Subject: Electric rod cylinder for our pressing and portioning machines

We build small food machines and sell them from a catalogue to dairies and bakeries. Customers no longer want hydraulics near food. We need an electric rod cylinder, about 250 a year, at a middle price: a heavy industrial unit, not a luxury one.

It must push and pull 13 kN over a 300 mm stroke and travel at up to 200 mm/s. A typical cycle goes out and back over the full stroke with 2 kN at most, and presses slowly with 13 kN over the last 10 mm. Some recipes hold the full force for minutes. We expect 5 million cycles. The rod lies level and nothing hangs on it. Our slide guides the load and keeps the rod from turning.

The bay is 160 mm wide, 210 mm high and 850 mm long with the rod in, cable sockets included. Two people fit the cylinder by hand, so keep it under 40 kg. It hangs from its front face alone. Our bracket has an open 100 mm locating bore and four M8 screws on a 127 mm circle, 30 degrees above and below the horizontal. The slide takes an M27 x 2 male thread, at least 45 mm long.

Halls are at 5 to 25 °C. The machines are hosed down daily, standing still with the rod in, so we need IP67 in that state. Greasing must be possible without opening the cylinder, and worn rod seals must come out from the front with the cylinder in place.

Our servo drives run on 400 to 480 V mains and read sine and cosine signals with a serial channel. The cables have M23 plugs (8-pin power, 17-pin signal) and arrive along the top from the rod side. After a power cut the machine must know the rod's position without a reference run.

# The design

**What 13 kN and 200 mm/s ask of the drive**

The rod end needs 13 kN; seal and wiper may take another 0.4 kN, so the screw must give 13.4 kN. Pressing is slow and the fast travel is light, so peak force and peak speed rarely meet. The slide takes side loads and the rod's reaction torque, about 12 N m, so the cylinder needs no guide against turning. With a level rod it needs no holding brake either.

**A motor around the screw**

A servo motor in line behind the screw is the simplest layout. With the rod in, the nut ends 494 mm behind the mounting face. Add 66 mm for the thrust bearings, about 50 for a coupling, 106 for the windings and about 80 for the motor's own bearings and encoder. With 74 mm of rod in front that makes 870 mm, and the bay has 850.

A motor of the same size beside the screw fails on height: a 130 mm stator next to 90 mm bearings is 220 mm before any wall, against 210.

So the rotor is a tube with a 64 mm bore. The 54 mm nut and the 60 mm body of its coupler run back into it. The cylinder is 767 mm long over everything.

**Screw, lead and motor torque**

A 5 mm lead gives 200 mm/s at 2,400 rpm. The motor gives 12.5 N m continuously. Less 0.5 N m for the bearings, at 90% efficiency, that is 2π x 12 x 0.9 / 0.005 = 13.57 kN at the nut. Taken as 13.5, this leaves 13.1 kN at the rod end. The drive limits peaks to 13.3 kN at the rod end, or 13.7 kN at the nut. A 10 mm lead would need about 24 N m, so twice the 70 mm stack and some 5 kg more stator and magnets.

A roller screw would last longer but costs much more. The 32 mm ball screw is rated at 34 kN. With 13.4 kN over 10 mm of each 600 mm cycle and 2.4 kN over the rest, the cubic mean load is 3.8 kN. Life is (34/3.8)³ million turns, or about 3,600 km: 6 million cycles.

The longest free screw, from nut to hub, is 345 mm. With a 27 mm core and one end taken as free it buckles at about 110 kN.

**Thrust path and bearings**

Two 7308 angular-contact bearings, back to back, take thrust both ways. At the same mean load, (46/3.8)³ gives about 1,800 million turns; 5 million cycles need 600 million. Pushing loads the bearing block's shoulder; pulling loads a threaded clamp ring. The screw is keyed into a 42CrMo4 hub and drawn against it by a locknut. A thin 6814 bearing carries the rotor's open end and floats against a wave spring, so heat can lengthen the rotor.

From the block the thrust returns through the housing to the front face. Each seam in this path has four M10 screws at 3.4 kN each; those of the head are tightened to 8 kN. The four M8 mounting screws carry 3.3 kN each. The overhung weight adds about 0.7 kN to each of the upper two (352 N x 0.4 m over a 104 mm lever).

**The rod and what meets the water**

The thrust tube is 316 stainless, 56 mm across with a 45 mm bore, hard chromed for the seals. Its smallest loaded area is the front end face, between the seals' lead-in and the flats of the rod end, 148 mm²: 13.3 kN gives 90 MPa.

Wiper and rod seal sit in a stainless plate that also forms the 100 mm pilot. It comes out forwards through the bracket's bore, over a rod end slimmer than the seal lips. O-rings close the seams, and bonded seals lie under the outer bolts.

The moving rod displaces 2,463 mm² x 200 mm/s = 30 l/min. A sealed body would pump, so a membrane vent in the rear face lets this air pass.

**A body for 250 a year**

Milling the housing from solid means a 28 kg blank with 18 kg bored out. An extrusion brings the bore, corner screw holes and weight-saving voids with it, and 125 m a year justifies a die. Head, block and cover are short and all different, so they are milled from 6061-T6 plate without tooling. Most round parts are turned from bar or tube. The lead guard is printed in PA12, and the encoder tether and the steel plates on the screw's tip are laser cut. The heat guard is laser cut from aluminium sheet, folded and painted.

**Getting the heat out**

The stator is shrunk into the housing with 0.2 mm of interference. Heating the housing to 160 °C opens it by about 0.4 mm. In service the aluminium grows more than the steel, and about 0.08 mm of the grip is left with both at 100 °C. The body has 0.43 m² of surface; at 80 °C in a 25 °C hall, with 12.5 W/m²K, it sheds 300 W.

A bare body that hot would burn a hand, so a fixed guard of 2 mm sheet surrounds it, about a quarter of it open in 4 mm slots. The bay leaves 8 mm on each side: 4.5 mm of air, the sheet and 1.5 mm to spare. Above, below and behind, the guard stands 8 mm off on steel pillars. Its two halves meet at the posts of the receptacles, and a plate closes the rear round the vent.

**Position, cables and grease**

The stroke takes 61 turns and the encoder counts 4,096, so position survives a power cut. A spring tether holds the encoder's case and lets it follow the shaft's runout. Both M23 elbows stand on top and face the rod. The motor leads pass behind the stator, kept off the rotor by the lead guard. No cable moves in service.

Grease enters at a nipple on the rod end. With the rod fully in, a plate on the screw's tip closes a pocket in the rod end, and grease runs through a 4 mm bore in the screw into the nut.

**Bought parts**

Motor, ball screw, bearings, encoder, receptacles, seals, vent and fasteners are bought.

**Order of assembly and service**

1. Bond the front bearing's carrier into the housing, then shrink in the stator. Connect the power leads through the open rear.
2. Bolt on the head with its bush.
3. Build rotor, screw, rod and bearing block as one group. Run the rod out 30 mm and slide the group in from the rear. The bush guides the rod, and an aluminium ring ahead of the magnets keeps them off the stator.
4. Fit the seal plate, the encoder and then the cover. Loops in the leads let the cover come off far enough to unplug them.
5. Screw in the pillars, slide the heat guard's halves in from the sides, add its rear plate and screw all three down. They come off again before the cover does.

**Check against the brief**

- Force: not shown yet. The sum gives 13.1 kN continuous, but the margin is under 1% and is gone if the screw's efficiency falls to 88%, so it is to be tested, also at 5 °C, where grease and seals drag more. If it falls short, the motor must be stronger.
- Stroke: met, 300 mm usable of 305 between bumpers.
- Speed: met, 200 mm/s.
- Long holds at full force: to be tested with the guard on. At standstill one phase can carry 1.4 times its rated current, so its heat is to be worked out first. Full force and full speed together are estimated at 40% of the time without it.
- 5 million cycles: met by calculation for screw and thrust bearings; seals and bush, with 3,000 km to run, to be tested. Fatigue of the bolts and threads under thrust is still to be worked out.
- Bay: met in size, 157 x 198.7 x 767 mm with the heat guard. The bracket's bore must also lie midway across the bay and 85 to 95 mm above its floor, which the buyer has yet to confirm.
- Mass: estimated at 32 to 36 kg, under 40; to be weighed.
- Bracket and slide: met; the stud has 50 mm of thread.
- IP67 at rest: to be tested, with cables plugged in. It covers immersion, not jets, so the hosing needs a jet test too.
- Greasing: met without opening, but only with the rod fully in. The nipple is then 13.5 mm ahead of the mounting face, so a thick bracket needs a notch; its thickness is to be asked.
- Seal change from the front: met, once the slide is uncoupled and the grease nipple unscrewed.
- Plugs and position after a power cut: met. Drive: open until the buyer names its serial protocol, which the encoder must share.
- Price: not costed; to be done before release.

Weak spots, open wherever a change or a question is named:

- The bumpers are for setting up at creep speed and won't take a full-speed crash. They must be stronger, or the drive must be shown to brake in time.
- The screw can be driven backwards, so this cylinder must not carry a hanging load.
- The surface can reach 80 °C, which burns a hand, so the heat guard must stay on. It holds back some of the calculated 300 W, so before release the heat shed and the guard's own temperature are to be measured with it on. The receptacles stand outside it and get hot too: plugs are to be pulled only when the cylinder is cold. They need a cover, which isn't in the model yet.
- Dirt can settle behind the heat guard. The hose reaches it only through the slots, and wiping there needs the cylinder out of the bay. If the buyer can't allow that, the guard must come off in place.
- The bolt pockets can hold water; they need sloping floors or plugs, which the model lacks.
- Backlash is estimated at 0.13 mm; does portioning allow it? The buyer must say.
- The body is long for its stroke, because the coupler's 74 mm flange stops ahead of the rotor. A rotor that swallowed it would need a stator above 130 mm, and the wall outside that is only 7 mm.

design.py (build123d, millimetres) builds the pieces and their assembly, and ends with product, the parts list, where each made piece names the folder of its shop programs. Its other words: bodies: what moves as one, the first standing still; joins: how the copies of a body hold; joints: a tree, each at 0 in the pose drawn; stops: copies that meet at the end of a range; couples: gears, screws, belts and cables; cables: drawn only; order: each copy with the way it comes from, and how far; show: about six seconds of the product at work; stands: false if it is held, hung or bolted down; mounted: what a wall, door or bench holds; carries: the load of its use; yearly: how many are made in a year; spec: the ratings, loads, sizes and flows of such a product; drives: what moves each axis; tools: tool points with their payload; unit: two parts of one bought reducer or screw. Part 1 of 3:

FILE: design.py
"""Electric rod cylinder with a built-in hollow-rotor servo motor: 144 mm frame, 300 mm stroke, 13 kN.

The mounting face is x = 0 and the rod leaves toward -x. Coaxial pieces are drawn along their own z,
which points to the rear; their own y is up. Sizes named X_... are stations behind the mounting face.
A turned outline is a list of corners (diameter, z) or (diameter, z, chamfer).
"""
import math

from build123d import *


# Body
FRAME = 144
CORNER_R = 3
HEAD_L = 56
HOUSING_L = 500
BLOCK_L = 66
COVER_L = 58
X_HOUSING = HEAD_L
X_BLOCK = X_HOUSING + HOUSING_L
X_COVER = X_BLOCK + BLOCK_L
X_END = X_COVER + COVER_L
SEAM = 0.4  # chamfer on both sides of each seam
STROKE = 305  # bumper to bumper, 300 of it usable
LEAD = 5

# Fits
PILOT_PLAY = 0.08  # on the diameter of a spigot
GLUE_GAP = 0.05  # on the diameter of a bonded seat
PRESS = 0.07  # interference between made pieces
SHRINK = 0.2  # of the housing on the stator; half of it is left with the housing at 100 C
PILOT_RING_SHRINK = 0.1  # of the aluminium ring on the rotor tube; it stays tight with the rotor at 100 C
BEARING_GRIP = 0.012  # k5 journals
PLUG_PLAY = 0.1  # of a plug in its socket
CLEAR = {3: 3.4, 4: 4.5, 10: 11}  # clearance holes
PITCH = {3: 0.5, 4: 0.7, 6: 1, 8: 1.25, 10: 1.5}
SUNK_HEAD = 2.24 * 4  # ISO 10642 M4
FINE = 1.5  # pitch of the large threads
CORD = 2  # O-ring cord
GLAND_W, GLAND_DEEP = 2.65, 1.5  # its groove
SEAL_LEAD_IN = (0.8, 1.4)  # 30 degrees, across and along the bore

# Corner bolts and the seals round them
BOLT = 10
BOLT_SQUARE = 115
BOLT_L = 70
BOLT_TAP = 29
SEAL_WASHER_T = 1.5
SEALED_HOLE = 10.5  # close clearance, so that a sealing washer's lip is carried all round
BODY_SEAL_R = 11  # the seam's seal passes outside the bolts
CORNERS = [(u * BOLT_SQUARE / 2, v * BOLT_SQUARE / 2) for u, v in ((1, 1), (-1, 1), (-1, -1), (1, -1))]

# One dowel in each seam keeps the square sections flush
DOWEL, DOWEL_L = 5, 16  # ISO 2338
DOWEL_TIGHT, DOWEL_FREE, DOWEL_DRILL = DOWEL - 0.02, DOWEL + 0.1, DOWEL - 0.2
DOWEL_SEAT, DOWEL_ROOM, REAM_STOP = DOWEL_L / 2, DOWEL_L / 2 + 1, 1.5
HEAD_DOWEL, BLOCK_DOWEL, COVER_DOWEL = (-50, -50), (-50, -50), (25, -60)

# Rod, seal plate and bush
ROD_D = 56
ROD_PLAY = 0.07  # as ground; 0.025 of hard chrome goes on top
ROD_LEAD_IN = (1.2, 2.5)  # spreads the seals' lips, ISO 5597
PLATE_D = 100
PLATE_PROUD = 3
PLATE_T = 8
PLATE_L = 20
PLATE_SPIGOT_D = 76
PLATE_GLAND_Z = 13
PLATE_PCD = 84
PLATE_SINK_D = 9.6
PLATE_TAP = 11
JACK = 6  # two of the screw holes are tapped, to jack the plate out for a seal change
SEAL_OD = 66
SEAL_H, SEAL_ROOM = 7, 0.5  # rod seal
WIPER_MOUTH = 63
WIPER_LIP, WIPER_GROOVE, WIPER_H = 2.7, 6.3, 9  # closed groove to ISO 6195 A
WIPER_SEAT = WIPER_LIP + WIPER_GROOVE
SEAL_SEAT = PLATE_L - SEAL_H - SEAL_ROOM
PLATE_OUT = [(PLATE_D, 0, 0.4), (PLATE_D, PLATE_T, 0.4), (PLATE_SPIGOT_D - PILOT_PLAY, PLATE_T), (PLATE_SPIGOT_D - PILOT_PLAY, PLATE_L, 0.8)]
PLATE_IN = [(WIPER_MOUTH, 0, 1), (WIPER_MOUTH, WIPER_SEAT), (ROD_D + 0.6, WIPER_SEAT, 0.3), (ROD_D + 0.6, SEAL_SEAT, 0.3), (SEAL_OD, SEAL_SEAT), (SEAL_OD, PLATE_L, 0.6)]
BUSH_OD, BUSH_L = 64, 40
BUSH_FLANGE_D, BUSH_FLANGE = 74, 3  # trapped between head and seal plate
BUSH_BORE = ROD_D + 0.22  # leaves 0.17 of play when it is pressed in, and 0.1 at 80 C
BUSH_GROOVES, BUSH_GROOVE_W, BUSH_GROOVE_D = (11, 25), 4, ROD_D + 2  # packed with food-grade grease
X_BUSH = PLATE_L - PLATE_PROUD + 0.2
BUSH_OUT = [(BUSH_FLANGE_D, 0, 0.4), (BUSH_FLANGE_D, BUSH_FLANGE, 0.4), (BUSH_OD + PRESS, BUSH_FLANGE), (BUSH_OD + PRESS, BUSH_L, (0.5, 1.5))]
BUSH_IN = [(BUSH_BORE, 0, 0.5), (BUSH_BORE, BUSH_L, 1)]

# Front head
NOTCH, NOTCH_DEEP, NOTCH_R = 26, 8.5, 11  # the bolts' heads stay 0.6 under the mounting face
MOUNT, MOUNT_PCD, MOUNT_ANGLE = 8, 127, 30
MOUNT_TAP = 18
MOUNT_ANGLES = (MOUNT_ANGLE, 180 - MOUNT_ANGLE, 180 + MOUNT_ANGLE, -MOUNT_ANGLE)
SEAT_D = 130  # stator seat and both spigots of the housing
HEAD_SPIGOT = 9
X_STOP = HEAD_L + HEAD_SPIGOT
RECESS_D, RECESS_DEEP = PLATE_D + 0.2, PLATE_T - PLATE_PROUD
GLAND_SEAT, BUSH_SEAT = X_BUSH + BUSH_FLANGE, X_BUSH + BUSH_L + 0.5
HEAD_THROAT_D, BUSH_LEAD_IN = ROD_D + 2, 0.8
HEAD_POCKET_IN, HEAD_POCKET_OUT, HEAD_POCKET_DEEP = 82, 118, 38  # ring pocket that saves weight
HEAD_IN = [(RECESS_D, 0, 0.3), (RECESS_D, RECESS_DEEP), (PLATE_SPIGOT_D, RECESS_DEEP, SEAL_LEAD_IN), (PLATE_SPIGOT_D, GLAND_SEAT),
           (BUSH_OD, GLAND_SEAT, BUSH_LEAD_IN), (BUSH_OD, BUSH_SEAT), (HEAD_THROAT_D, BUSH_SEAT), (HEAD_THROAT_D, X_STOP, BUSH_LEAD_IN)]

# Main housing
EXTRUDED_D = 129
VOID_WALL, VOID_RING_D, VOID_END, VOID_R = 5.5, 137, 48, 3  # seven voids keep the walls even
SCREW_PORT_D = 8  # as extruded; the ends are drilled true and tapped
STATOR_KEY_W, STATOR_KEY_L, STATOR_KEY_ANGLE = 4, 20, 60  # DIN 6885 A, half in the stack behind a tooth, half in the housing's solid wall
STATOR_KEY_R, KEYWAY_PLAY = (SEAT_D - STATOR_KEY_W) / 2, 0.5  # its way is extruded; it only clocks the stator while that goes in
HOUSING_PILOT = HEAD_SPIGOT + 1
LEAD_IN = 1  # chamfer of the large spigots and bores

# Rod end and thrust tube
STUD, STUD_PITCH, STUD_THREAD = 27, 2, 50
X_TIP, X_ROD_END, X_TUBE = -74, -18.5, -6.5
ROD_END_D, ROD_END_FLATS = 54.5, 50.8  # for a 2 inch spanner; the seals' lips pass over it without touching
NIPPLE_FLAT, X_NIPPLE = ROD_END_FLATS / 2, -13.5
NIPPLE, NIPPLE_TAP, NIPPLE_DRILL = 6, 7.5, 11
# Greasing: with the rod run in against its pad, the strike plate shuts the rod end's pocket. Grease then goes from the nipple through
# the pocket, the hollow shoulder screw and the screw's bore straight into the nut. This way holds 9 cm3 and is filled at assembly.
GREASE_D, GREASE_PIN_D, GREASE_OUT_D = 4, 3, 2  # under the nipple and along the screw; into and out of the pocket; across the screw
TUBE_ID = 45  # honed H8
TUBE_THREAD, TUBE_PILOT_D = 48, 50  # the same socket at both ends
PLUG_PILOT, PLUG_L = 7, 24  # what screws into that socket
RELIEF_W, RELIEF_D = 3.15, 45.6  # run-out of an outside thread
UNDERCUT_W, UNDERCUT = 4, 0.6  # run-out of an inside thread
SOCKET_PILOT, SOCKET_L = PLUG_PILOT + 0.5, PLUG_L + 5
STUD_L = X_ROD_END - X_TIP
ROD_END_SEAT = X_TUBE - X_TIP
ROD_END_L = ROD_END_SEAT + PLUG_L
ROD_END_GLAND_Z = ROD_END_SEAT + 2
ROD_END_POCKET_D, ROD_END_POCKET = 20, 15  # clears the shoulder screw's head
STRIKE_D, STRIKE_T, STRIKE_HOLE = 37, 4, 10.3  # the front strike plate lies in a recess of the rod end
ROD_END_OUT = [(STUD, 0, 1.5), (STUD, STUD_L), (ROD_END_D, STUD_L, (0.5, 1)), (ROD_END_D, ROD_END_SEAT, 0.3), (TUBE_PILOT_D - PILOT_PLAY, ROD_END_SEAT),
               (TUBE_PILOT_D - PILOT_PLAY, ROD_END_SEAT + PLUG_PILOT, 0.5), (TUBE_THREAD, ROD_END_SEAT + PLUG_PILOT), (TUBE_THREAD, ROD_END_L, 1.2)]
ROD_END_IN = [(ROD_END_POCKET_D, ROD_END_L - ROD_END_POCKET), (ROD_END_POCKET_D, ROD_END_L - STRIKE_T, 0.3), (STRIKE_D + 2, ROD_END_L - STRIKE_T), (STRIKE_D + 2, ROD_END_L, 0.5)]
BUMPER_D, BUMPER_T = 74, 10
X_FLANGE = X_STOP + STROKE + BUMPER_T
TUBE_L = X_FLANGE - X_TUBE
TUBE_OUT = [(ROD_D - ROD_PLAY, 0, ROD_LEAD_IN), (ROD_D - ROD_PLAY, TUBE_L, 0.5)]
TUBE_SOCKET = [(TUBE_PILOT_D, 0, (0.6, 1)), (TUBE_PILOT_D, SOCKET_PILOT), (TUBE_THREAD, SOCKET_PILOT), (TUBE_THREAD, SOCKET_L), (TUBE_ID, SOCKET_L)]
TUBE_IN = TUBE_SOCKET + [(d, TUBE_L - z, *rest) for d, z, *rest in reversed(TUBE_SOCKET)]
BUMPER_OUT = [(BUMPER_D, 0, 1), (BUMPER_D, BUMPER_T, 0.5)]
BUMPER_IN = [(ROD_D - 1.5, 0, 1), (ROD_D - 1.5, BUMPER_T, 1)]  # stretched on the tube

# Nut coupler and ball nut
SCREW_D = 32
SCREW_FLATS, SCREW_FLAT_L, X_SCREW_FLATS = 27, 16, 512  # behind the nut's travel, to hold the screw by
COUPLER_L, COUPLER_D, COUPLER_BORE = 60, 60, 35
FLANGE_T, FLANGE_FLATS = 6, 70
BREATHER_D = 3  # air for the room inside the tube; spent grease leaves here after it has passed the nut
NUT_D, NUT_L, NUT_NOSE = 54, 78, 19
CIRCUITS, CIRCUIT_FIRST, CIRCUIT_STEP = 8, 10, 7
NUT_FEED, NUT_FEED_W, NUT_FEED_D = 71, 6, 36  # grease groove between the last circuit and the rear wiper; no ball runs over the screw's outlet under it
COUPLER_SOCKET = NUT_NOSE + 5
X_COUPLER = X_FLANGE - PLUG_L
X_NUT = X_COUPLER + COUPLER_L
COUPLER_OUT = [(TUBE_THREAD, 0, 1.2), (TUBE_THREAD, PLUG_L - PLUG_PILOT), (TUBE_PILOT_D - PILOT_PLAY, PLUG_L - PLUG_PILOT, 0.5), (TUBE_PILOT_D - PILOT_PLAY, PLUG_L),
               (BUMPER_D, PLUG_L, 0.5), (BUMPER_D, PLUG_L + FLANGE_T, 0.5), (COUPLER_D, PLUG_L + FLANGE_T), (COUPLER_D, COUPLER_L, 0.5)]
COUPLER_IN = [(COUPLER_BORE, 0, 0.5), (COUPLER_BORE, COUPLER_L - COUPLER_SOCKET), (TUBE_THREAD, COUPLER_L - COUPLER_SOCKET), (TUBE_THREAD, COUPLER_L, 0.4)]

# Screw tip: support, strike plates and pad on a shoulder screw
PAD_T = 8
SHOULDER_D, SHOULDER_THREAD, SHOULDER_REACH = 10, 8, 13  # ISO 7379
SHOULDER_L = PAD_T + 2 * STRIKE_T
X_STRIKE = X_TUBE + PLUG_L - STRIKE_T
X_SCREW = X_STRIKE + SHOULDER_L
TIP_D, TIP_L = 20, 14
SUPPORT_L = TIP_L - 0.3
SUPPORT_HOLE, SUPPORT_PCD, SUPPORT_HOLES = 4, 37, 6  # air passes here
SUPPORT_OUT = [(TUBE_ID - 0.5, 0, 1), (TUBE_ID - 0.5, SUPPORT_L, 1)]  # acetal grows 0.3 when warm
SUPPORT_IN = [(TIP_D, 0, 0.5), (TIP_D, SUPPORT_L, 0.5)]
PAD_OUT = [(STRIKE_D - 1, 0, 0.5), (STRIKE_D - 1, PAD_T, 0.5)]
PAD_IN = [(STRIKE_HOLE, 0), (STRIKE_HOLE, PAD_T)]

# Motor
X_STACK, STACK_L, END_TURN = 424, 70, 18
STATOR_BORE, STATOR_SLOTS, AIR_GAP = 92, 27, 1
END_TURN_OD, END_TURN_ID = 120, 95
SLOT_W, SLOT_DEEP = 5.5, 9.5
POLES, MAGNET_T, MAGNET_GAP = 12, 4, 4
MAGNET_BORE, MAGNET_L = 76, STACK_L + 4
X_MAGNETS = X_STACK + (STACK_L - MAGNET_L) / 2
X_LEADS = X_STACK + STACK_L + END_TURN
LEAD_R = (END_TURN_OD + END_TURN_ID) / 4
SWITCH_SIZE = (4, 9, 9)  # thermal switch
PHASE_PLUG_D, PHASE_PLUG_L, PHASE_NOSE_D, PHASE_NOSE, PHASE_ANGLE = 11, 8, 8.6, 7, -30  # passes the port's liner; its socket is potted in the end turns
PILOT_RING_D, PILOT_RING_L = STATOR_BORE - 0.5, 8  # slides through the stator ahead of the magnets and keeps them 0.75 off the teeth; it stands clear once home

# Front rotor bearing 6814 and its carrier
FRONT_D, FRONT_OD, FRONT_B = 70, 90, 10
SEAL_GAP = 0.4  # on the diameter, between a bearing's seals and its inner ring
X_FRONT_BEARING = 391
WAVE_ID, WAVE_T, WAVE_H = 81, 0.8, 4
CARRIER_LIP, CARRIER_NOSE_D, CARRIER_NOSE, CARRIER_SEAT, CARRIER_SKIRT_D = 4, 100, 10, 20, 123
X_CARRIER = X_FRONT_BEARING - WAVE_H - CARRIER_LIP
CARRIER_L = X_STACK - X_CARRIER
SEAT_L = X_BLOCK - X_CARRIER - CARRIER_NOSE
CARRIER_OUT = [(CARRIER_NOSE_D, 0, 0.5), (CARRIER_NOSE_D, CARRIER_NOSE), (SEAT_D - GLUE_GAP, CARRIER_NOSE, 0.1), (SEAT_D - GLUE_GAP, CARRIER_L, 0.3)]
CARRIER_IN = [(WAVE_ID, 0, 0.5), (WAVE_ID, CARRIER_LIP), (FRONT_OD + 0.03, CARRIER_LIP), (FRONT_OD + 0.03, CARRIER_SEAT, 1),
              (CARRIER_SKIRT_D, CARRIER_SEAT), (CARRIER_SKIRT_D, CARRIER_L, 0.5)]  # the outer ring floats, G7

# Thrust bearings 7308, bearing block and clamp ring
THRUST_D, THRUST_OD, THRUST_B = 40, 90, 23
X_THRUST = 560
X_SHOULDER = X_THRUST + 2 * THRUST_B
BLOCK_SPIGOT = 10
REAR_SPIGOT_D, REAR_SPIGOT = 120, 4
BLOCK_THROAT_D = 78
RING_THREAD, RING_ID, RING_T, RING_NOSE = 100, 80, 11.5, 2
RING_PCD, RING_HOLE, RING_HOLE_DEEP = 89, 5, 6  # for a pin spanner
X_RING = X_THRUST - RING_T - RING_NOSE
BLOCK_SEAT = 6
BLOCK_SCREW_L, BLOCK_SINK_D, BLOCK_SINK = 80, 17.5, 11
SMALL_TAP = 11  # depth of the M4 threads
WIRE_HOLE, WIRE_LEAD_IN, WIRE_R, WIRE_ANGLE = 7, 0.5, 55, 100  # way of the thermal pair's conduit
AIR_ANGLES = (0, 180)  # two more such holes lead the air that the rod moves to the vent
EARTH_R, EARTH_ANGLE, EARTH_REACH = 69.5, -45, 8.6  # earth screw in the housing's rear face, and how far inward its terminal's barrel hangs
EARTH_ROOM_W, EARTH_ROOM = 10.5, 7.5  # the block's pocket over them
TERMINAL_T, TERMINAL_BARREL_D, TERMINAL_DROP = 0.8, 4.2, 10
BLOCK_IN = [(RING_THREAD, -BLOCK_SPIGOT, 0.4), (RING_THREAD, BLOCK_SEAT), (THRUST_OD, BLOCK_SEAT, 1), (THRUST_OD, X_SHOULDER - X_BLOCK),
            (BLOCK_THROAT_D, X_SHOULDER - X_BLOCK, 0.4), (BLOCK_THROAT_D, BLOCK_L + REAR_SPIGOT, 0.5)]
BLOCK_OUT = [(SEAT_D - PILOT_PLAY, -BLOCK_SPIGOT, LEAD_IN), (SEAT_D - PILOT_PLAY, 0), (REAR_SPIGOT_D - PILOT_PLAY, BLOCK_L),
             (REAR_SPIGOT_D - PILOT_PLAY, BLOCK_L + REAR_SPIGOT, 0.5)]  # both spigots
RING_OUT = [(RING_THREAD, 0, 1.2), (RING_THREAD, RING_T, 1.2), (THRUST_OD - 1, RING_T), (THRUST_OD - 1, RING_T + RING_NOSE, 0.3)]
RING_IN = [(RING_ID, 0, 0.5), (RING_ID, RING_T + RING_NOSE, 0.5)]
GUARD_ID, GUARD_WALL, GUARD_L = 82, 2, 32
GUARD_LIP_D, GUARD_LIP = 79, 3  # keeps in what the rotor's vents throw out
GUARD_FLANGE_D, GUARD_T, GUARD_PCD, GUARD_EAR, GUARD_ANGLE = 94, 3, 115, 11, 30

# Rotor tube, hub and the screw's drive end
X_ROTOR = X_FRONT_BEARING - 1
ROTOR_L, ROTOR_ID = 160, 64
HUB_SPIGOT_D, HUB_SPIGOT = 66, 16
ROTOR_JOURNAL = X_FRONT_BEARING + FRONT_B - X_ROTOR
MAGNET_FROM = X_MAGNETS - X_ROTOR
MAGNET_TO = MAGNET_FROM + MAGNET_L
ROTOR_STEP_D, ROTOR_COLLAR_D, ROTOR_COLLAR = 74, 79, 4
VENT_D, VENT_Z = 8, 137  # lets out the air behind the nut, under the lead guard
HUB_SINK_D, HUB_SCREW_ANGLE, HUB_TAP = 9.8, 45, 9  # four sunk radial screws
HUB_SCREW_R = (MAGNET_BORE - HUB_SINK_D + SUNK_HEAD) / 2
HUB_PLAY = 0.03  # bonded slip fit
HUB_PIN, HUB_PIN_L, HUB_PIN_SEAT, HUB_PIN_BACK = 4, 10, 6, 4  # ISO 2338; in a notch of the tube it brings the screw holes in line
HUB_NOTCH_W, HUB_NOTCH = HUB_PIN + 0.1, HUB_PIN_BACK + HUB_PIN / 2 + 0.5
PILOT_RING_OUT = [(PILOT_RING_D, 0, (1.2, 2.5)), (PILOT_RING_D, PILOT_RING_L, 0.5)]
PILOT_RING_IN = [(ROTOR_STEP_D - PILOT_RING_SHRINK, 0, 0.3), (ROTOR_STEP_D - PILOT_RING_SHRINK, PILOT_RING_L, 0.5)]
ROTOR_OUT = [(FRONT_D + BEARING_GRIP, 0, 0.8), (FRONT_D + BEARING_GRIP, ROTOR_JOURNAL), (ROTOR_STEP_D, ROTOR_JOURNAL, 0.3), (ROTOR_STEP_D, MAGNET_FROM),
             (MAGNET_BORE - GLUE_GAP, MAGNET_FROM, 0.5), (MAGNET_BORE - GLUE_GAP, MAGNET_TO), (ROTOR_COLLAR_D, MAGNET_TO), (ROTOR_COLLAR_D, MAGNET_TO + ROTOR_COLLAR, 0.5),
             (MAGNET_BORE, MAGNET_TO + ROTOR_COLLAR), (MAGNET_BORE, ROTOR_L, 0.5)]
ROTOR_IN = [(ROTOR_ID, 0, 0.8), (ROTOR_ID, ROTOR_L - HUB_SPIGOT - 1), (HUB_SPIGOT_D, ROTOR_L - HUB_SPIGOT - 1), (HUB_SPIGOT_D, ROTOR_L, 0.6)]
X_HUB = X_ROTOR + ROTOR_L - HUB_SPIGOT
HUB_COLLAR, HUB_NECK_D = 4, 54
HUB_JOURNAL = X_THRUST - X_HUB
HUB_L = X_SHOULDER - 1 - X_HUB  # ends short, so that the washer clamps the inner rings
JOURNAL_D, JOURNAL_PLAY = 22, 0.02
HUB_OUT = [(HUB_SPIGOT_D - HUB_PLAY, 0, (0.5, 1.5)), (HUB_SPIGOT_D - HUB_PLAY, HUB_SPIGOT), (MAGNET_BORE, HUB_SPIGOT, 0.3), (MAGNET_BORE, HUB_SPIGOT + HUB_COLLAR, 0.5),
           (HUB_NECK_D, HUB_SPIGOT + HUB_COLLAR), (HUB_NECK_D, HUB_JOURNAL, 0.5), (THRUST_D + BEARING_GRIP, HUB_JOURNAL), (THRUST_D + BEARING_GRIP, HUB_L, 1)]
HUB_IN = [(JOURNAL_D, 0, 0.5), (JOURNAL_D, HUB_L, 0.5)]
KEY_W, KEY_L, KEY_SHAFT, KEY_HUB, X_KEY = 6, 32, 3.5, 2.8, 570  # DIN 6885 A
WASHER_T = 10  # bridges from the locknut to the inner ring; 240 MPa under 20 kN
WASHER_OUT = [(HUB_NECK_D, 0, 0.5), (HUB_NECK_D, WASHER_T, 2)]
WASHER_IN = [(JOURNAL_D + 0.1, 0, 0.5), (JOURNAL_D + 0.1, WASHER_T, 0.3)]
LOCK_THREAD, LOCK_PITCH, LOCK_OD, LOCK_T = 20, 1, 32, 9.5  # KMK 4
X_LOCK = X_SHOULDER + WASHER_T
X_LOCK_THREAD, X_STUB = X_LOCK - 2.5, X_LOCK + LOCK_T + 1
STUB_D, STUB_FLAT = 12, 5.5

# Encoder, its plate and tether
X_MOUNT = X_COVER + REAR_SPIGOT
MOUNT_D, MOUNT_T, MOUNT_PILOT, MOUNT_RECESS_D, MOUNT_RECESS = 98, 7, 2.5, 76, 3.5
MOUNT_SCREW_PCD, MOUNT_SCREW_ANGLE = 87, 45
LOCK_ROOM_D, LOCK_ROOM = LOCK_OD + 6, X_STUB + 1 - X_MOUNT  # for the locknut
MOUNT_OUT = [(BLOCK_THROAT_D - PILOT_PLAY, -MOUNT_PILOT, 0.5), (BLOCK_THROAT_D - PILOT_PLAY, 0), (MOUNT_D, 0, 0.4), (MOUNT_D, MOUNT_T, 0.4)]
MOUNT_IN = [(LOCK_ROOM_D, -MOUNT_PILOT, 0.4), (LOCK_ROOM_D, LOCK_ROOM), (STUB_D + 2, LOCK_ROOM, 0.4), (STUB_D + 2, MOUNT_T - MOUNT_RECESS, 0.4),
            (MOUNT_RECESS_D, MOUNT_T - MOUNT_RECESS), (MOUNT_RECESS_D, MOUNT_T, 0.4)]
TETHER_T, TETHER_OD, TETHER_ID, TETHER_PCD = 0.5, 48, 24, 37
TETHER_ARM_R, TETHER_ARM_W, TETHER_SWEEP, TETHER_EAR = 32.5, 4, 90, 10
X_TETHER = X_MOUNT + MOUNT_T
X_ENCODER = X_TETHER + TETHER_T
ENCODER_D, ENCODER_L, ENCODER_BOSS_D, ENCODER_BOSS, ENCODER_BORE = 58, 26.5, 46, 1.5, 20
ENCODER_TAP = 7
COLLAR_D, COLLAR_L = 26, 8
COLLAR_Z = ENCODER_L + 0.5
SOCKET_Z, SOCKET_TOP, SOCKET_ANGLE, PLUG_SIZE, PLUG_SUNK = 15, 33, 130, (11, 5, 9), 5  # the plug passes the port's liner
X_SCREW_END = X_ENCODER + COLLAR_Z + COLLAR_L
LOOP_R, X_THERMAL_LOOP = 52, 641  # both leads lie once round the encoder, so that the cover comes off far enough to unplug them

# The thermal pair runs in a stiff conduit, which stands on the stator; the block slides over it, and its socket ends flush with the block's rear spigot
CONDUIT_D, CONDUIT_BORE, CONDUIT_SUNK = 6, 4, 8
PAIR_L, PAIR_TAIL, PAIR_PLUG_D, PAIR_PLUG_L, PAIR_SUNK = 12, 5, 4.4, 13, 6
X_CONDUIT, X_PAIR = X_LEADS - CONDUIT_SUNK, X_MOUNT - PAIR_L
CONDUIT_L = X_PAIR - X_CONDUIT

# Rear cover
POCKET_W, POCKET_DEEP = 29, 14
POCKET_IN, POCKET_R = 27, 9
COVER_BOLT = (36, 59)
COVER_BOLTS = [COVER_BOLT, (-COVER_BOLT[1], COVER_BOLT[0]), (-COVER_BOLT[0], -COVER_BOLT[1]), (COVER_BOLT[1], -COVER_BOLT[0])]
CAVITY, CAVITY_END_D, CAVITY_END = 39, 94, 52
COVER_IN = [(REAR_SPIGOT_D, 0, 0.8), (REAR_SPIGOT_D, CAVITY), (CAVITY_END_D, CAVITY), (CAVITY_END_D, CAVITY_END)]

# Membrane vent in the rear face: the rod moves 30 l of air a minute at full speed, which it passes at 22 mbar
MEMBRANE, MEMBRANE_POINT = 32, (0, -24)  # M32 x 1.5
MEMBRANE_REACH, MEMBRANE_H, MEMBRANE_FLANGE_D, MEMBRANE_FLATS, MEMBRANE_SEAL_ID = 9, 13, 42, 36, 34

# M23 elbow receptacles, with the standard's M23 x 1 barrel
X_POWER, X_FEEDBACK, CONNECTOR_Y = 532.5, 645, 36
FLANGE_W, FLANGE_H, FLANGE_R, FLANGE_HOLES = 26, 2.6, 3, 20
POST_D, ELBOW_Z, ELBOW_D = 22, 29.5, 24
ELBOW_FRONT, RIDGE_W, RIDGE_H = 24.5, 11, 13
BARREL_D, BARREL_FRONT, BARREL_BORE = 23, 43, 19
BARREL_THREAD, BARREL_COLLAR, BARREL_COLLAR_D = 4, 2, 26
SCALLOP_R = 3
PORT_D, PORT_TAP = 15.5, 8
LINER_ID, LINER_OD, LINER_L = 13, 16, 24  # keeps the leads off the port's edge
PORT_SEAL_ID, PORT_CORD, PORT_GLAND = 18, 1.5, 1.15
INSERT_BACK, INSERT_L = 20, 9

# Heat guard: two folded halves, which slide in from the sides and meet at the receptacles' posts, and a plate behind; all stand on pillars
HEAT_T, HEAT_FOLD = 2, 2  # sheet, and the inside radius of its folds
HEAT_SIDE, HEAT_STAND = 4.5, 8  # air at the body's sides; over, under and behind it, clear of the receptacles' screws
HEAT_W, HEAT_H = FRAME + 2 * (HEAT_SIDE + HEAT_T), FRAME + 2 * (HEAT_STAND + HEAT_T)
X_HEAT, HEAT_GAP = 2, 1  # clear of the bracket, and between the pieces
HEAT_L = X_END + HEAT_STAND - HEAT_GAP - X_HEAT
HEAT_TAB = 32  # each half reaches across the middle to the other's receptacle
HEAT_SLOT, HEAT_PITCH = 4, 10  # too narrow for a finger to reach the body
HEAT_FEET = (110, 370, 650)  # two rows in the housing, one in the cover
HEAT_HOLE, HEAT_HEAD = 4.8, 2.2  # room for the body to grow; height of the screws' heads
PILLAR_FLATS, PILLAR_STUD, PILLAR_TAP = 8, 6, 5.5
FOOT_TAP, FOOT_DRILL = 7, 8  # stays 1.9 short of the extruded screw hole, so that no water gets in
AXIS_Z = FRAME / 2 + HEAT_STAND + HEAT_T + HEAT_HEAD  # the heads of the guard's lower screws lie on z = 0

LOW = (Align.CENTER, Align.CENTER, Align.MIN)
HIGH = (Align.CENTER, Align.CENTER, Align.MAX)


def polar(r, angle):
    return r * math.cos(math.radians(angle)), r * math.sin(math.radians(angle))


def spaced(pcd, count, start=0):
    return [polar(pcd / 2, start + 360 * k / count) for k in range(count)]


def chamfered(outside, inside=None):
    """Both outlines of a turned piece as (diameter, z) from front to rear, with their chamfers worked in."""
    loop = outside + (inside or [(0, outside[0][1]), (0, outside[-1][1])])[::-1]
    runs = []
    for k, (d, z, *edge) in enumerate(loop):
        run = [(d, z)]
        if edge:
            across, along = edge[0] if isinstance(edge[0], tuple) else (edge[0], edge[0])
            run = [(d + math.copysign(2 * across, nd - d), z) if nz == z else (d, z + math.copysign(along, nz - z))
                   for nd, nz, *_ in (loop[k - 1], loop[(k + 1) % len(loop)])]
        runs.append(run)
    return sum(runs[:len(outside)], []), sum(runs[len(outside):], [])[::-1]


def half_section(points):
    """A sketch on XZ through points (diameter, z)."""
    return Plane.XZ * Face(Wire.make_polygon([(d / 2, z) for d, z in points]))


def turned(outside, inside=None):
    outer, inner = chamfered(outside, inside)
    return half_section(outer + inner[::-1])


def bored(inside):
    """The section of the room that a stepped bore takes."""
    inner = chamfered([(2 * FRAME, inside[0][1]), (2 * FRAME, inside[-1][1])], inside)[1]
    return half_section([(0, inner[0][1]), *inner, (0, inner[-1][1])])


def band(d0, d1, z, width):
    return half_section([(d0, z), (d1, z), (d1, z + width), (d0, z + width)])


def seam_groove(z):
    with BuildSketch(Plane.XY.offset(z)) as groove:
        for r, mode in ((BODY_SEAL_R + GLAND_W / 2, Mode.ADD), (BODY_SEAL_R - GLAND_W / 2, Mode.SUBTRACT)):
            RectangleRounded(BOLT_SQUARE + 2 * r, BOLT_SQUARE + 2 * r, r, mode=mode)
    return groove.sketch


def stepped_hole(d, deep, core, drilled):
    """From z = 0 down: the finished size, the rest of the drilled hole and the drill's point."""
    with BuildPart(mode=Mode.PRIVATE) as hole:
        revolve(half_section([(0, 0), (d, 0), (d, -deep), (core, -deep), (core, -drilled), (0, -drilled - 0.18 * core)]), Axis.Z)
    return hole.part


def blind(thread, tapped, drilled=None):
    return stepped_hole(thread, tapped, thread - PITCH[thread], drilled or tapped + 3 * PITCH[thread])


def dowel_hole(tight):
    d, deep = (DOWEL_TIGHT, DOWEL_SEAT) if tight else (DOWEL_FREE, DOWEL_ROOM)
    return stepped_hole(d, deep, DOWEL_DRILL, deep + REAM_STOP)


def from_front(z, points):
    return [Location((u, v, z), (180, 0, 0)) for u, v in points]


def from_rear(z, points):
    return [Location((u, v, z)) for u, v in points]


def from_side(r, angle, z):
    return Plane(origin=(*polar(r, angle), z), x_dir=(0, 0, 1), z_dir=(*polar(1, angle), 0)).location


def port(z, u):
    """On top of a body section, with x toward the rear."""
    return Plane(origin=(u, FRAME / 2, z), x_dir=(0, 0, 1), z_dir=(0, 1, 0)).location


def heat_feet(x, stations):
    """The heat guard's pillars on top of the body, then those under it, for a piece that begins at x."""
    return [from_side(FRAME / 2, a, s - x) * Pos(0, v * BOLT_SQUARE / 2, 0) for a in (90, 270) for s in stations for v in (1, -1)]


MOUNT_HOLES = [polar(MOUNT_PCD / 2, a) for a in MOUNT_ANGLES]
PLATE_SCREWS = spaced(PLATE_PCD, 4)
JACK_HOLES, PLAIN_HOLES = PLATE_SCREWS[::2], PLATE_SCREWS[1::2]
RING_HOLES = spaced(RING_PCD, 4)
GUARD_SCREWS = spaced(GUARD_PCD, 3, GUARD_ANGLE)
MOUNT_SCREWS = spaced(MOUNT_SCREW_PCD, 4, MOUNT_SCREW_ANGLE)
TETHER_EARS = spaced(MOUNT_SCREW_PCD, 2)
TETHER_SCREWS = spaced(TETHER_PCD, 3, 90)
HUB_SCREW_ANGLES = [HUB_SCREW_ANGLE + 90 * k for k in range(4)]
FLANGE_SCREWS = [(u * FLANGE_HOLES / 2, v * FLANGE_HOLES / 2) for u, v in ((1, 1), (-1, 1), (-1, -1), (1, -1))]
EARTH_POINT = polar(EARTH_R, EARTH_ANGLE)
WIRE_POINT = polar(WIRE_R, WIRE_ANGLE)
BLOCK_WAYS = [WIRE_POINT] + [polar(WIRE_R, a) for a in AIR_ANGLES]


# ---- Made pieces ----

def make_front_head():
    with BuildPart() as head:
        with BuildSketch():
            RectangleRounded(FRAME, FRAME, CORNER_R)
        extrude(amount=HEAD_L)
        chamfer(head.edges().group_by(Axis.Z)[-1], SEAM)
        with Locations((0, 0, HEAD_L)):
            Cylinder((SEAT_D - PILOT_PLAY) / 2, HEAD_SPIGOT, align=LOW)
        chamfer(head.edges().group_by(Axis.Z)[-1], LEAD_IN)
        with BuildSketch():  # open pockets for the corner bolts
            with GridLocations(FRAME, FRAME, 2, 2):
                RectangleRounded(2 * NOTCH, 2 * NOTCH, NOTCH_R)
        extrude(amount=NOTCH_DEEP, mode=Mode.SUBTRACT)
        revolve(bored(HEAD_IN), Axis.Z, mode=Mode.SUBTRACT)
        revolve(band(HEAD_POCKET_IN, HEAD_POCKET_OUT, X_STOP - HEAD_POCKET_DEEP, HEAD_POCKET_DEEP), Axis.Z, mode=Mode.SUBTRACT)
        extrude(seam_groove(HEAD_L), amount=-GLAND_DEEP, mode=Mode.SUBTRACT)
        with Locations(*CORNERS):
            Hole(SEALED_HOLE / 2)
        mount_hole, plate_hole, free_hole = blind(MOUNT, MOUNT_TAP), blind(4, PLATE_TAP), dowel_hole(False)
        with Locations((*HEAD_DOWEL, HEAD_L)):
            add(free_hole, mode=Mode.SUBTRACT)
        with Locations(*from_front(0, MOUNT_HOLES)):
            add(mount_hole, mode=Mode.SUBTRACT)
        with Locations(*from_front(RECESS_DEEP, PLATE_SCREWS)):
            add(plate_hole, mode=Mode.SUBTRACT)
    return head.part


def housing_section():
    with BuildSketch() as void:
        Rectangle(VOID_END, FRAME / 2 - VOID_WALL, align=(Align.MIN, Align.MIN))
        Circle(VOID_RING_D / 2, mode=Mode.SUBTRACT)
        fillet(void.vertices(), VOID_R)
        mirror(about=Plane.YZ)
    with BuildSketch() as section:
        RectangleRounded(FRAME, FRAME, CORNER_R)
        with PolarLocations(0, 4):
            add(void.sketch, mode=Mode.SUBTRACT)
        Rectangle(VOID_END + 1, FRAME / 2, align=(Align.MIN, Align.MIN))  # solid under the receptacle, so that its screw holes stay blind
        Circle(EXTRUDED_D / 2, mode=Mode.SUBTRACT)
        with PolarLocations(STATOR_KEY_R, 1, STATOR_KEY_ANGLE):
            RectangleRounded(2 * (STATOR_KEY_W + KEYWAY_PLAY), STATOR_KEY_W + KEYWAY_PLAY, 0.5, mode=Mode.SUBTRACT)
        with Locations(*CORNERS):
            Circle(SCREW_PORT_D / 2, mode=Mode.SUBTRACT)
    return section.sketch


def make_main_housing():
    section, bolt_hole, screw_hole, earth_hole = housing_section(), blind(BOLT, BOLT_TAP), blind(3, PORT_TAP), blind(4, SMALL_TAP)
    foot_hole = blind(4, FOOT_TAP, FOOT_DRILL)
    with BuildPart() as housing:
        extrude(section, amount=HOUSING_L)
        ends = housing.faces().filter_by(Axis.Z)
        chamfer(ends[0].outer_wire().edges() + ends[1].outer_wire().edges(), SEAM)
        revolve(bored([(SEAT_D, 0, LEAD_IN), (SEAT_D, HOUSING_PILOT), (EXTRUDED_D, HOUSING_PILOT), (EXTRUDED_D, HOUSING_L - SEAT_L),
                       (SEAT_D, HOUSING_L - SEAT_L), (SEAT_D, HOUSING_L, LEAD_IN)]), Axis.Z, mode=Mode.SUBTRACT)
        with Locations(*from_front(0, CORNERS), *from_rear(HOUSING_L, CORNERS)):
            add(bolt_hole, mode=Mode.SUBTRACT)
        with Locations(*from_front(0, [HEAD_DOWEL]), *from_rear(HOUSING_L, [BLOCK_DOWEL])):
            Hole(DOWEL_TIGHT / 2, DOWEL_SEAT + REAM_STOP)
        with Locations(*heat_feet(X_HOUSING, HEAT_FEET[:2])):
            add(foot_hole, mode=Mode.SUBTRACT)
        with Locations((*EARTH_POINT, HOUSING_L)):
            add(earth_hole, mode=Mode.SUBTRACT)
        with Locations(port(X_POWER - X_HOUSING, CONNECTOR_Y)):
            Hole(PORT_D / 2, FRAME / 4)
            with Locations(*FLANGE_SCREWS):
                add(screw_hole, mode=Mode.SUBTRACT)
    return housing.part


def make_bearing_block():
    bolt_hole, small_hole, free_hole, tight_hole = blind(BOLT, BOLT_TAP), blind(4, SMALL_TAP), dowel_hole(False), dowel_hole(True)
    with BuildPart() as block:
        with BuildSketch():
            RectangleRounded(FRAME, FRAME, CORNER_R)
        extrude(amount=BLOCK_L)
        chamfer(block.edges().group_by(Axis.Z)[0] + block.edges().group_by(Axis.Z)[-1], SEAM)
        revolve(turned(BLOCK_OUT), Axis.Z)
        revolve(bored(BLOCK_IN), Axis.Z, mode=Mode.SUBTRACT)
        revolve(band(THRUST_OD, RING_THREAD + UNDERCUT, BLOCK_SEAT - UNDERCUT_W, UNDERCUT_W), Axis.Z, mode=Mode.SUBTRACT)
        extrude(seam_groove(0), amount=GLAND_DEEP, mode=Mode.SUBTRACT)
        with Locations(*from_rear(BLOCK_L, CORNERS)):
            CounterBoreHole(CLEAR[BOLT] / 2, BLOCK_SINK_D / 2, BLOCK_SINK)
        with Locations(*from_rear(BLOCK_L, COVER_BOLTS)):
            add(bolt_hole, mode=Mode.SUBTRACT)
        with Locations(*from_front(-BLOCK_SPIGOT, GUARD_SCREWS), *from_rear(BLOCK_L + REAR_SPIGOT, MOUNT_SCREWS)):
            add(small_hole, mode=Mode.SUBTRACT)
        with Locations(*from_front(0, [BLOCK_DOWEL])):
            add(free_hole, mode=Mode.SUBTRACT)
        with Locations((*COVER_DOWEL, BLOCK_L)):
            add(tight_hole, mode=Mode.SUBTRACT)
        with Locations(*from_front(-BLOCK_SPIGOT, BLOCK_WAYS)):
            CounterSinkHole(WIRE_HOLE / 2, WIRE_HOLE / 2 + WIRE_LEAD_IN, counter_sink_angle=90)
        with BuildSketch(Plane.XY.offset(EARTH_ROOM)):
            with PolarLocations(EARTH_R - EARTH_REACH / 2, 1, EARTH_ANGLE):
                SlotCenterToCenter(EARTH_REACH, EARTH_ROOM_W)
        extrude(amount=-EARTH_ROOM - BLOCK_SPIGOT, mode=Mode.SUBTRACT)
    return block.part


def make_rear_cover():
    screw_hole, free_hole, foot_hole = blind(3, PORT_TAP), dowel_hole(False), blind(4, FOOT_TAP, FOOT_DRILL)
    with BuildPart() as cover:
        with BuildSketch():
            RectangleRounded(FRAME, FRAME, CORNER_R)
        extrude(amount=COVER_L)
        chamfer(cover.edges().group_by(Axis.Z)[0], SEAM)
        revolve(bored(COVER_IN), Axis.Z, mode=Mode.SUBTRACT)
        extrude(seam_groove(0), amount=GLAND_DEEP, mode=Mode.SUBTRACT)
        with BuildSketch(Plane.XY.offset(COVER_L)):  # one bolt pocket in each side
            with PolarLocations(0, 4):
                with Locations((COVER_BOLT[0], FRAME / 2)):
                    RectangleRounded(POCKET_W, 2 * POCKET_IN, POCKET_R)
        extrude(amount=-POCKET_DEEP, mode=Mode.SUBTRACT)
        with Locations(*COVER_BOLTS):
            Hole(SEALED_HOLE / 2)
        with Locations((*MEMBRANE_POINT, COVER_L)):
            Hole(MEMBRANE / 2, COVER_L - CAVITY)  # tapped
        with Locations(*heat_feet(X_COVER, HEAT_FEET[2:]), *from_rear(COVER_L, CORNERS)):
            add(foot_hole, mode=Mode.SUBTRACT)
        with Locations(*from_front(0, [COVER_DOWEL])):
            add(free_hole, mode=Mode.SUBTRACT)
        with Locations(port(X_FEEDBACK - X_COVER, -CONNECTOR_Y)):
            Hole(PORT_D / 2, FRAME / 4)
            with Locations(*FLANGE_SCREWS):
                add(screw_hole, mode=Mode.SUBTRACT)
    return cover.part


def make_seal_plate():
    with BuildPart() as plate:
        revolve(turned(PLATE_OUT, PLATE_IN), Axis.Z)
        revolve(band(PLATE_SPIGOT_D - 2 * GLAND_DEEP, PLATE_SPIGOT_D, PLATE_GLAND_Z, GLAND_W), Axis.Z, mode=Mode.SUBTRACT)
        revolve(band(ROD_D, SEAL_OD, WIPER_LIP, WIPER_GROOVE), Axis.Z, mode=Mode.SUBTRACT)
        for d, points in ((CLEAR[4], PLAIN_HOLES), (JACK, JACK_HOLES)):
            with Locations(*from_front(0, points)):
                CounterSinkHole(d / 2, PLATE_SINK_D / 2, counter_sink_angle=90)
    return plate.part


def make_rod_bush():
    with BuildPart() as bush:
        revolve(turned(BUSH_OUT, BUSH_IN), Axis.Z)
        for z in BUSH_GROOVES:
            revolve(band(ROD_D, BUSH_GROOVE_D, z, BUSH_GROOVE_W), Axis.Z, mode=Mode.SUBTRACT)
    return bush.part


def make_thrust_tube():
    with BuildPart() as tube:
        revolve(turned(TUBE_OUT, TUBE_IN), Axis.Z)
        for z in (SOCKET_L - UNDERCUT_W, TUBE_L - SOCKET_L):
            revolve(band(TUBE_ID, TUBE_THREAD + UNDERCUT, z, UNDERCUT_W), Axis.Z, mode=Mode.SUBTRACT)
    return tube.part


def make_rod_end():
    nipple_hole = blind(NIPPLE, NIPPLE_TAP, NIPPLE_DRILL)
    with BuildPart() as end:
        revolve(turned(ROD_END_OUT), Axis.Z)
        revolve(band(TUBE_PILOT_D - 2 * GLAND_DEEP, TUBE_PILOT_D, ROD_END_GLAND_Z, GLAND_W), Axis.Z, mode=Mode.SUBTRACT)
        revolve(band(RELIEF_D, TUBE_PILOT_D, ROD_END_SEAT + PLUG_PILOT, RELIEF_W), Axis.Z, mode=Mode.SUBTRACT)
        with Locations(from_side(ROD_END_FLATS / 2, 0, 0), from_side(ROD_END_FLATS / 2, 180, 0), from_side(NIPPLE_FLAT, 90, 0)):
            Box(2 * ROD_END_L, ROD_END_D, ROD_END_D, align=LOW, mode=Mode.SUBTRACT)  # two spanner flats and the nipple's seat
        with Locations(from_side(NIPPLE_FLAT, 90, X_NIPPLE - X_TIP)):
            add(nipple_hole, mode=Mode.SUBTRACT)
            Hole(GREASE_D / 2, NIPPLE_FLAT + GREASE_D)
        revolve(bored(ROD_END_IN), Axis.Z, mode=Mode.SUBTRACT)
        with Locations((0, 0, ROD_END_L)):
            Hole(GREASE_PIN_D / 2, X_TUBE + PLUG_L - X_NIPPLE)
    return end.part


def make_nut_coupler():
    with BuildPart() as coupler:
        revolve(turned(COUPLER_OUT, COUPLER_IN), Axis.Z)
        revolve(band(RELIEF_D, TUBE_PILOT_D, PLUG_L - PLUG_PILOT - RELIEF_W, RELIEF_W), Axis.Z, mode=Mode.SUBTRACT)
        revolve(band(COUPLER_BORE, TUBE_THREAD + UNDERCUT, COUPLER_L - COUPLER_SOCKET, UNDERCUT_W), Axis.Z, mode=Mode.SUBTRACT)
        Box(FLANGE_FLATS, 2 * BUMPER_D, COUPLER_L, align=LOW, mode=Mode.INTERSECT)  # spanner flats
        with Locations(from_side(FLANGE_FLATS / 2, 0, PLUG_L + FLANGE_T / 2)):
            Hole(BREATHER_D / 2, FLANGE_FLATS / 2)
    return coupler.part


def make_ring_bumper():
    with BuildPart() as bumper:
        revolve(turned(BUMPER_OUT, BUMPER_IN), Axis.Z)
    return bumper.part


def make_tip_bumper():
    with BuildPart() as pad:
        revolve(turned(PAD_OUT, PAD_IN), Axis.Z)
    return pad.part


def make_strike_plate():
    with BuildPart() as plate:
        with BuildSketch():
            Circle(STRIKE_D / 2)
            Circle(STRIKE_HOLE / 2, mode=Mode.SUBTRACT)
        extrude(amount=STRIKE_T)
    return plate.part


def make_tip_support():
    with BuildPart() as support:
        revolve(turned(SUPPORT_OUT, SUPPORT_IN), Axis.Z)
        with PolarLocations(SUPPORT_PCD / 2, SUPPORT_HOLES):
            Hole(SUPPORT_HOLE / 2)
    return support.part


def make_bearing_carrier():
    with BuildPart() as carrier:
        revolve(turned(CARRIER_OUT, CARRIER_IN), Axis.Z)
    return carrier.part


def make_rotor_tube():
    with BuildPart() as tube:
        revolve(turned(ROTOR_OUT, ROTOR_IN), Axis.Z)
        with Locations(*[from_side(MAGNET_BORE / 2, a, ROTOR_L - HUB_SPIGOT / 2) for a in HUB_SCREW_ANGLES]):
            CounterSinkHole(CLEAR[4] / 2, HUB_SINK_D / 2, depth=10, counter_sink_angle=90)
        with Locations(from_side(0, 0, VENT_Z)):
            Hole(VENT_D / 2)
        with Locations((0, MAGNET_BORE / 2, ROTOR_L)):
            Box(HUB_NOTCH_W, MAGNET_BORE / 2, HUB_NOTCH, align=HIGH, mode=Mode.SUBTRACT)
    return tube.part


def make_pilot_ring():
    with BuildPart() as ring:
        revolve(turned(PILOT_RING_OUT, PILOT_RING_IN), Axis.Z)
    return ring.part


def make_rotor_hub():
    screw_hole, pin_hole = blind(4, HUB_TAP), stepped_hole(HUB_PIN - 0.02, HUB_PIN_SEAT, HUB_PIN - 0.2, HUB_PIN_SEAT + REAM_STOP)
    with BuildPart() as hub:
        revolve(turned(HUB_OUT, HUB_IN), Axis.Z)
        Box(JOURNAL_D / 2 + KEY_HUB, KEY_W, HUB_L, align=(Align.MIN, Align.CENTER, Align.MIN), mode=Mode.SUBTRACT)
        with Locations(*[from_side(HUB_SPIGOT_D / 2, a, HUB_SPIGOT / 2) for a in HUB_SCREW_ANGLES]):
            add(screw_hole, mode=Mode.SUBTRACT)
        with Locations(from_side(HUB_SPIGOT_D / 2, 90, HUB_SPIGOT - HUB_PIN_BACK)):
            add(pin_hole, mode=Mode.SUBTRACT)
    return hub.part


def make_clamp_ring():
    with BuildPart() as ring:
        revolve(turned(RING_OUT, RING_IN), Axis.Z)
        with Locations(*from_front(0, RING_HOLES)):
            Hole(RING_HOLE / 2, RING_HOLE_DEEP)
    return ring.part


def make_thrust_washer():
    with BuildPart() as washer:
        revolve(turned(WASHER_OUT, WASHER_IN), Axis.Z)
    return washer.part


def make_lead_guard():
    with BuildPart() as guard:
        with BuildSketch():
            Circle(GUARD_FLANGE_D / 2)
            with PolarLocations(GUARD_PCD / 4, 3, GUARD_ANGLE):
                SlotCenterToCenter(GUARD_PCD / 2, GUARD_EAR)
            with Locations(*GUARD_SCREWS):
                Circle(CLEAR[4] / 2, mode=Mode.SUBTRACT)
        extrude(amount=-GUARD_T)
        Cylinder(GUARD_ID / 2 + GUARD_WALL, GUARD_L, align=HIGH)
        revolve(bored([(GUARD_LIP_D, -GUARD_L, 1), (GUARD_LIP_D, GUARD_LIP - GUARD_L), (GUARD_ID, GUARD_LIP - GUARD_L), (GUARD_ID, 0)]), Axis.Z, mode=Mode.SUBTRACT)
    return guard.part


def make_encoder_plate():
    with BuildPart() as plate:
        revolve(turned(MOUNT_OUT, MOUNT_IN), Axis.Z)
        with Locations(*MOUNT_SCREWS):
            Hole(CLEAR[4] / 2)
        with Locations(*TETHER_EARS):
            Hole(3 / 2)  # tapped M3
    return plate.part


def tether_outline():
    """A ring on the encoder with two curved arms: stiff about the axis, soft along and across it."""
    with BuildSketch() as outline:
        Circle(TETHER_OD / 2)
        for angle in (0, 180):
            with BuildLine(mode=Mode.PRIVATE) as arm:
                CenterArc((0, 0), TETHER_ARM_R, angle, TETHER_SWEEP)
            SlotArc(arm.edge(), TETHER_ARM_W)
        with PolarLocations(TETHER_ARM_R / 2, 2, TETHER_SWEEP):
            Rectangle(TETHER_ARM_R, TETHER_ARM_W)
        with PolarLocations((TETHER_ARM_R + MOUNT_SCREW_PCD / 2) / 2 + 1, 2):
            SlotCenterToCenter(MOUNT_SCREW_PCD / 2 - TETHER_ARM_R - 2, TETHER_EAR)
        Circle(TETHER_ID / 2, mode=Mode.SUBTRACT)
        with Locations(*TETHER_SCREWS, *TETHER_EARS):
            Circle(CLEAR[3] / 2, mode=Mode.SUBTRACT)
    return outline.sketch

def make_tether():
    outline = tether_outline()
    with BuildPart() as tether:
        extrude(outline, amount=TETHER_T)
    return tether.part


def heat_guard(side):
    """One half, with z = 0 at its front edge: side 1 lies by the power receptacle, side -1 by the feedback receptacle."""
    own, other = (X_POWER, X_FEEDBACK) if side > 0 else (X_FEEDBACK, X_POWER)
    columns = range(12, HEAT_L - 10, HEAT_PITCH)
    clear = [z for z in columns if all(abs(z + X_HEAT - x) > 22 for x in (*HEAT_FEET, X_POWER, X_FEEDBACK))]
    with BuildPart() as half:
        with BuildSketch():
            RectangleRounded(HEAT_W, HEAT_H, HEAT_FOLD + HEAT_T)
            RectangleRounded(HEAT_W - 2 * HEAT_T, HEAT_H - 2 * HEAT_T, HEAT_FOLD, mode=Mode.SUBTRACT)
        extrude(amount=HEAT_L)
        with BuildSketch(Plane.XZ.offset(-HEAT_H)):  # this half's share, seen from above
            with Locations((side * (HEAT_W + HEAT_GAP) / 2, HEAT_L / 2)):
                Rectangle(HEAT_W, 2 * HEAT_L)
            with Locations((-side * (CONNECTOR_Y - 1) / 2, other - X_HEAT)):
                Rectangle(CONNECTOR_Y + 1, HEAT_TAB)
            with Locations((side * CONNECTOR_Y / 2, own - X_HEAT)):
                Rectangle(CONNECTOR_Y + 2, HEAT_TAB + 2 * HEAT_GAP, mode=Mode.SUBTRACT)
        extrude(amount=2 * HEAT_H, mode=Mode.INTERSECT)
        with BuildSketch(Plane.XZ.offset(-HEAT_H)):  # slots over and under the body
            with Locations(*[(side * 37, z) for z in clear]):
                SlotOverall(58, HEAT_SLOT)
        extrude(amount=2 * HEAT_H, mode=Mode.SUBTRACT)
        with BuildSketch(Plane.YZ):  # upright slots in the side
            with Locations(*[(0, z) for z in columns]):
                SlotOverall(124, HEAT_SLOT)
        extrude(amount=side * HEAT_W, mode=Mode.SUBTRACT)
        with Locations(port(X_POWER - X_HEAT, CONNECTOR_Y), port(X_FEEDBACK - X_HEAT, -CONNECTOR_Y)):
            Cylinder(POST_D / 2 + 1, 2 * HEAT_STAND, align=LOW, mode=Mode.SUBTRACT)
        with Locations(*heat_feet(X_HEAT, HEAT_FEET)):
            Cylinder(HEAT_HOLE / 2, 2 * HEAT_STAND, align=LOW, mode=Mode.SUBTRACT)
    return half.part


def make_left_heat_guard():
    """Left as seen from the rod."""
    return heat_guard(1)


def make_right_heat_guard():
    return heat_guard(-1)


def make_rear_heat_guard():
    slots = [(u, v * 38) for u in range(-40, 41, HEAT_PITCH) for v in (1, -1) if v > 0 or abs(u) > 25]
    with BuildPart() as plate:
        with BuildSketch():
            RectangleRounded(HEAT_W, HEAT_H, HEAT_FOLD + HEAT_T)
            with Locations(*slots):
                SlotOverall(60, HEAT_SLOT, rotation=90, mode=Mode.SUBTRACT)
            with Locations(MEMBRANE_POINT):  # leaves the vent's air a way out
                Circle(MEMBRANE_FLANGE_D / 2 + 1, mode=Mode.SUBTRACT)
            with Locations(*CORNERS):
                Circle(HEAT_HOLE / 2, mode=Mode.SUBTRACT)
        extrude(amount=HEAT_T)
    return plate.part


# ---- Bought units ----

def make_ball_screw():
    """z = 0 is its front end. The track is drawn at its major diameter."""
    z_feed, z_hub, z_thread, z_stub, z_end = (x - X_SCREW for x in (X_NUT + NUT_FEED, X_HUB, X_LOCK_THREAD, X_STUB, X_SCREW_END))
    tip_hole = blind(SHOULDER_THREAD, SHOULDER_REACH + 3)
    with BuildPart() as screw:
        revolve(turned([(TIP_D - 0.1, 0, 0.5), (TIP_D - 0.1, TIP_L), (SCREW_D, TIP_L, 1.5), (SCREW_D, z_hub, 1.5), (JOURNAL_D - JOURNAL_PLAY, z_hub),
                        (JOURNAL_D - JOURNAL_PLAY, z_thread, 0.5), (LOCK_THREAD, z_thread), (LOCK_THREAD, z_stub, 0.6),
                        (STUB_D - JOURNAL_PLAY, z_stub), (STUB_D - JOURNAL_PLAY, z_end, 0.5)]), Axis.Z)
        with BuildSketch(Plane(from_side(JOURNAL_D / 2 - KEY_SHAFT, 0, X_KEY - X_SCREW))):
            SlotOverall(KEY_L, KEY_W)
        extrude(amount=KEY_W, mode=Mode.SUBTRACT)
        with Locations(*[from_side(SCREW_FLATS / 2, a, X_SCREW_FLATS - X_SCREW) for a in (90, 270)]):
            Box(SCREW_FLAT_L, SCREW_D, SCREW_D, align=(Align.MIN, Align.CENTER, Align.MIN), mode=Mode.SUBTRACT)
        with Locations(from_side(STUB_FLAT, 90, z_end)):
            Box(2 * COLLAR_L, STUB_D, STUB_D, align=LOW, mode=Mode.SUBTRACT)
        with Locations(*from_front(0, [(0, 0)])):
            add(tip_hole, mode=Mode.SUBTRACT)
            Hole(GREASE_D / 2, z_feed + GREASE_D)
        with Locations(from_side(SCREW_D / 2, 90, z_feed)):
            Hole(GREASE_OUT_D / 2, SCREW_D / 2)
    return screw.part


def make_ball_nut():
    """Cylindrical, with a threaded nose; z = 0 is the shoulder."""
    with BuildPart() as nut:
        revolve(turned([(TUBE_THREAD, -NUT_NOSE, 1), (TUBE_THREAD, 0), (NUT_D, 0, 0.4), (NUT_D, NUT_L, 1)],
                       [(SCREW_D + 0.1, -NUT_NOSE, 1), (SCREW_D + 0.1, NUT_L, 1)]), Axis.Z)
        revolve(band(SCREW_D, NUT_FEED_D, NUT_FEED - NUT_FEED_W / 2, NUT_FEED_W), Axis.Z, mode=Mode.SUBTRACT)
        with Locations(*[from_side(NUT_D / 2, 360 * (k + 0.5) / CIRCUITS, CIRCUIT_FIRST + CIRCUIT_STEP * k) for k in range(CIRCUITS)]):
            Hole(6, 1.5)  # the return buttons
        with Locations(from_side(NUT_D / 2, 0, 8)):
            Hole(2.5, 4)  # for a hook spanner
    return nut.part


def stator_slots():
    with BuildSketch() as slots:
        with PolarLocations(END_TURN_ID / 2 + 1 + SLOT_DEEP / 2, STATOR_SLOTS):
            Rectangle(SLOT_DEEP, SLOT_W)
    return slots.sketch


def make_stator_stack():
    slots = stator_slots()
    with BuildPart() as stack:
        revolve(turned([(SEAT_D + SHRINK, 0, 0.5), (SEAT_D + SHRINK, STACK_L, 0.5)], [(STATOR_BORE, 0), (STATOR_BORE, STACK_L)]), Axis.Z)
        extrude(slots, amount=STACK_L, mode=Mode.SUBTRACT)
        with PolarLocations(STATOR_BORE / 2 + 1, STATOR_SLOTS):
            Box(4, 2, STACK_L, align=LOW, mode=Mode.SUBTRACT)  # slot mouths
        with PolarLocations(STATOR_KEY_R + STATOR_KEY_W / 2, 1, STATOR_KEY_ANGLE):
            Box(STATOR_KEY_W, STATOR_KEY_W, STACK_L, align=LOW, mode=Mode.SUBTRACT)
    return stack.part


def keyed_round(d, play=0):
    """The nose of a round plug, with its key flat toward +x."""
    with BuildSketch() as outline:
        Circle((d + play) / 2)
        with Locations((d / 2, 0)):
            Rectangle(0.2 * d - play, d, mode=Mode.SUBTRACT)
    return outline.sketch
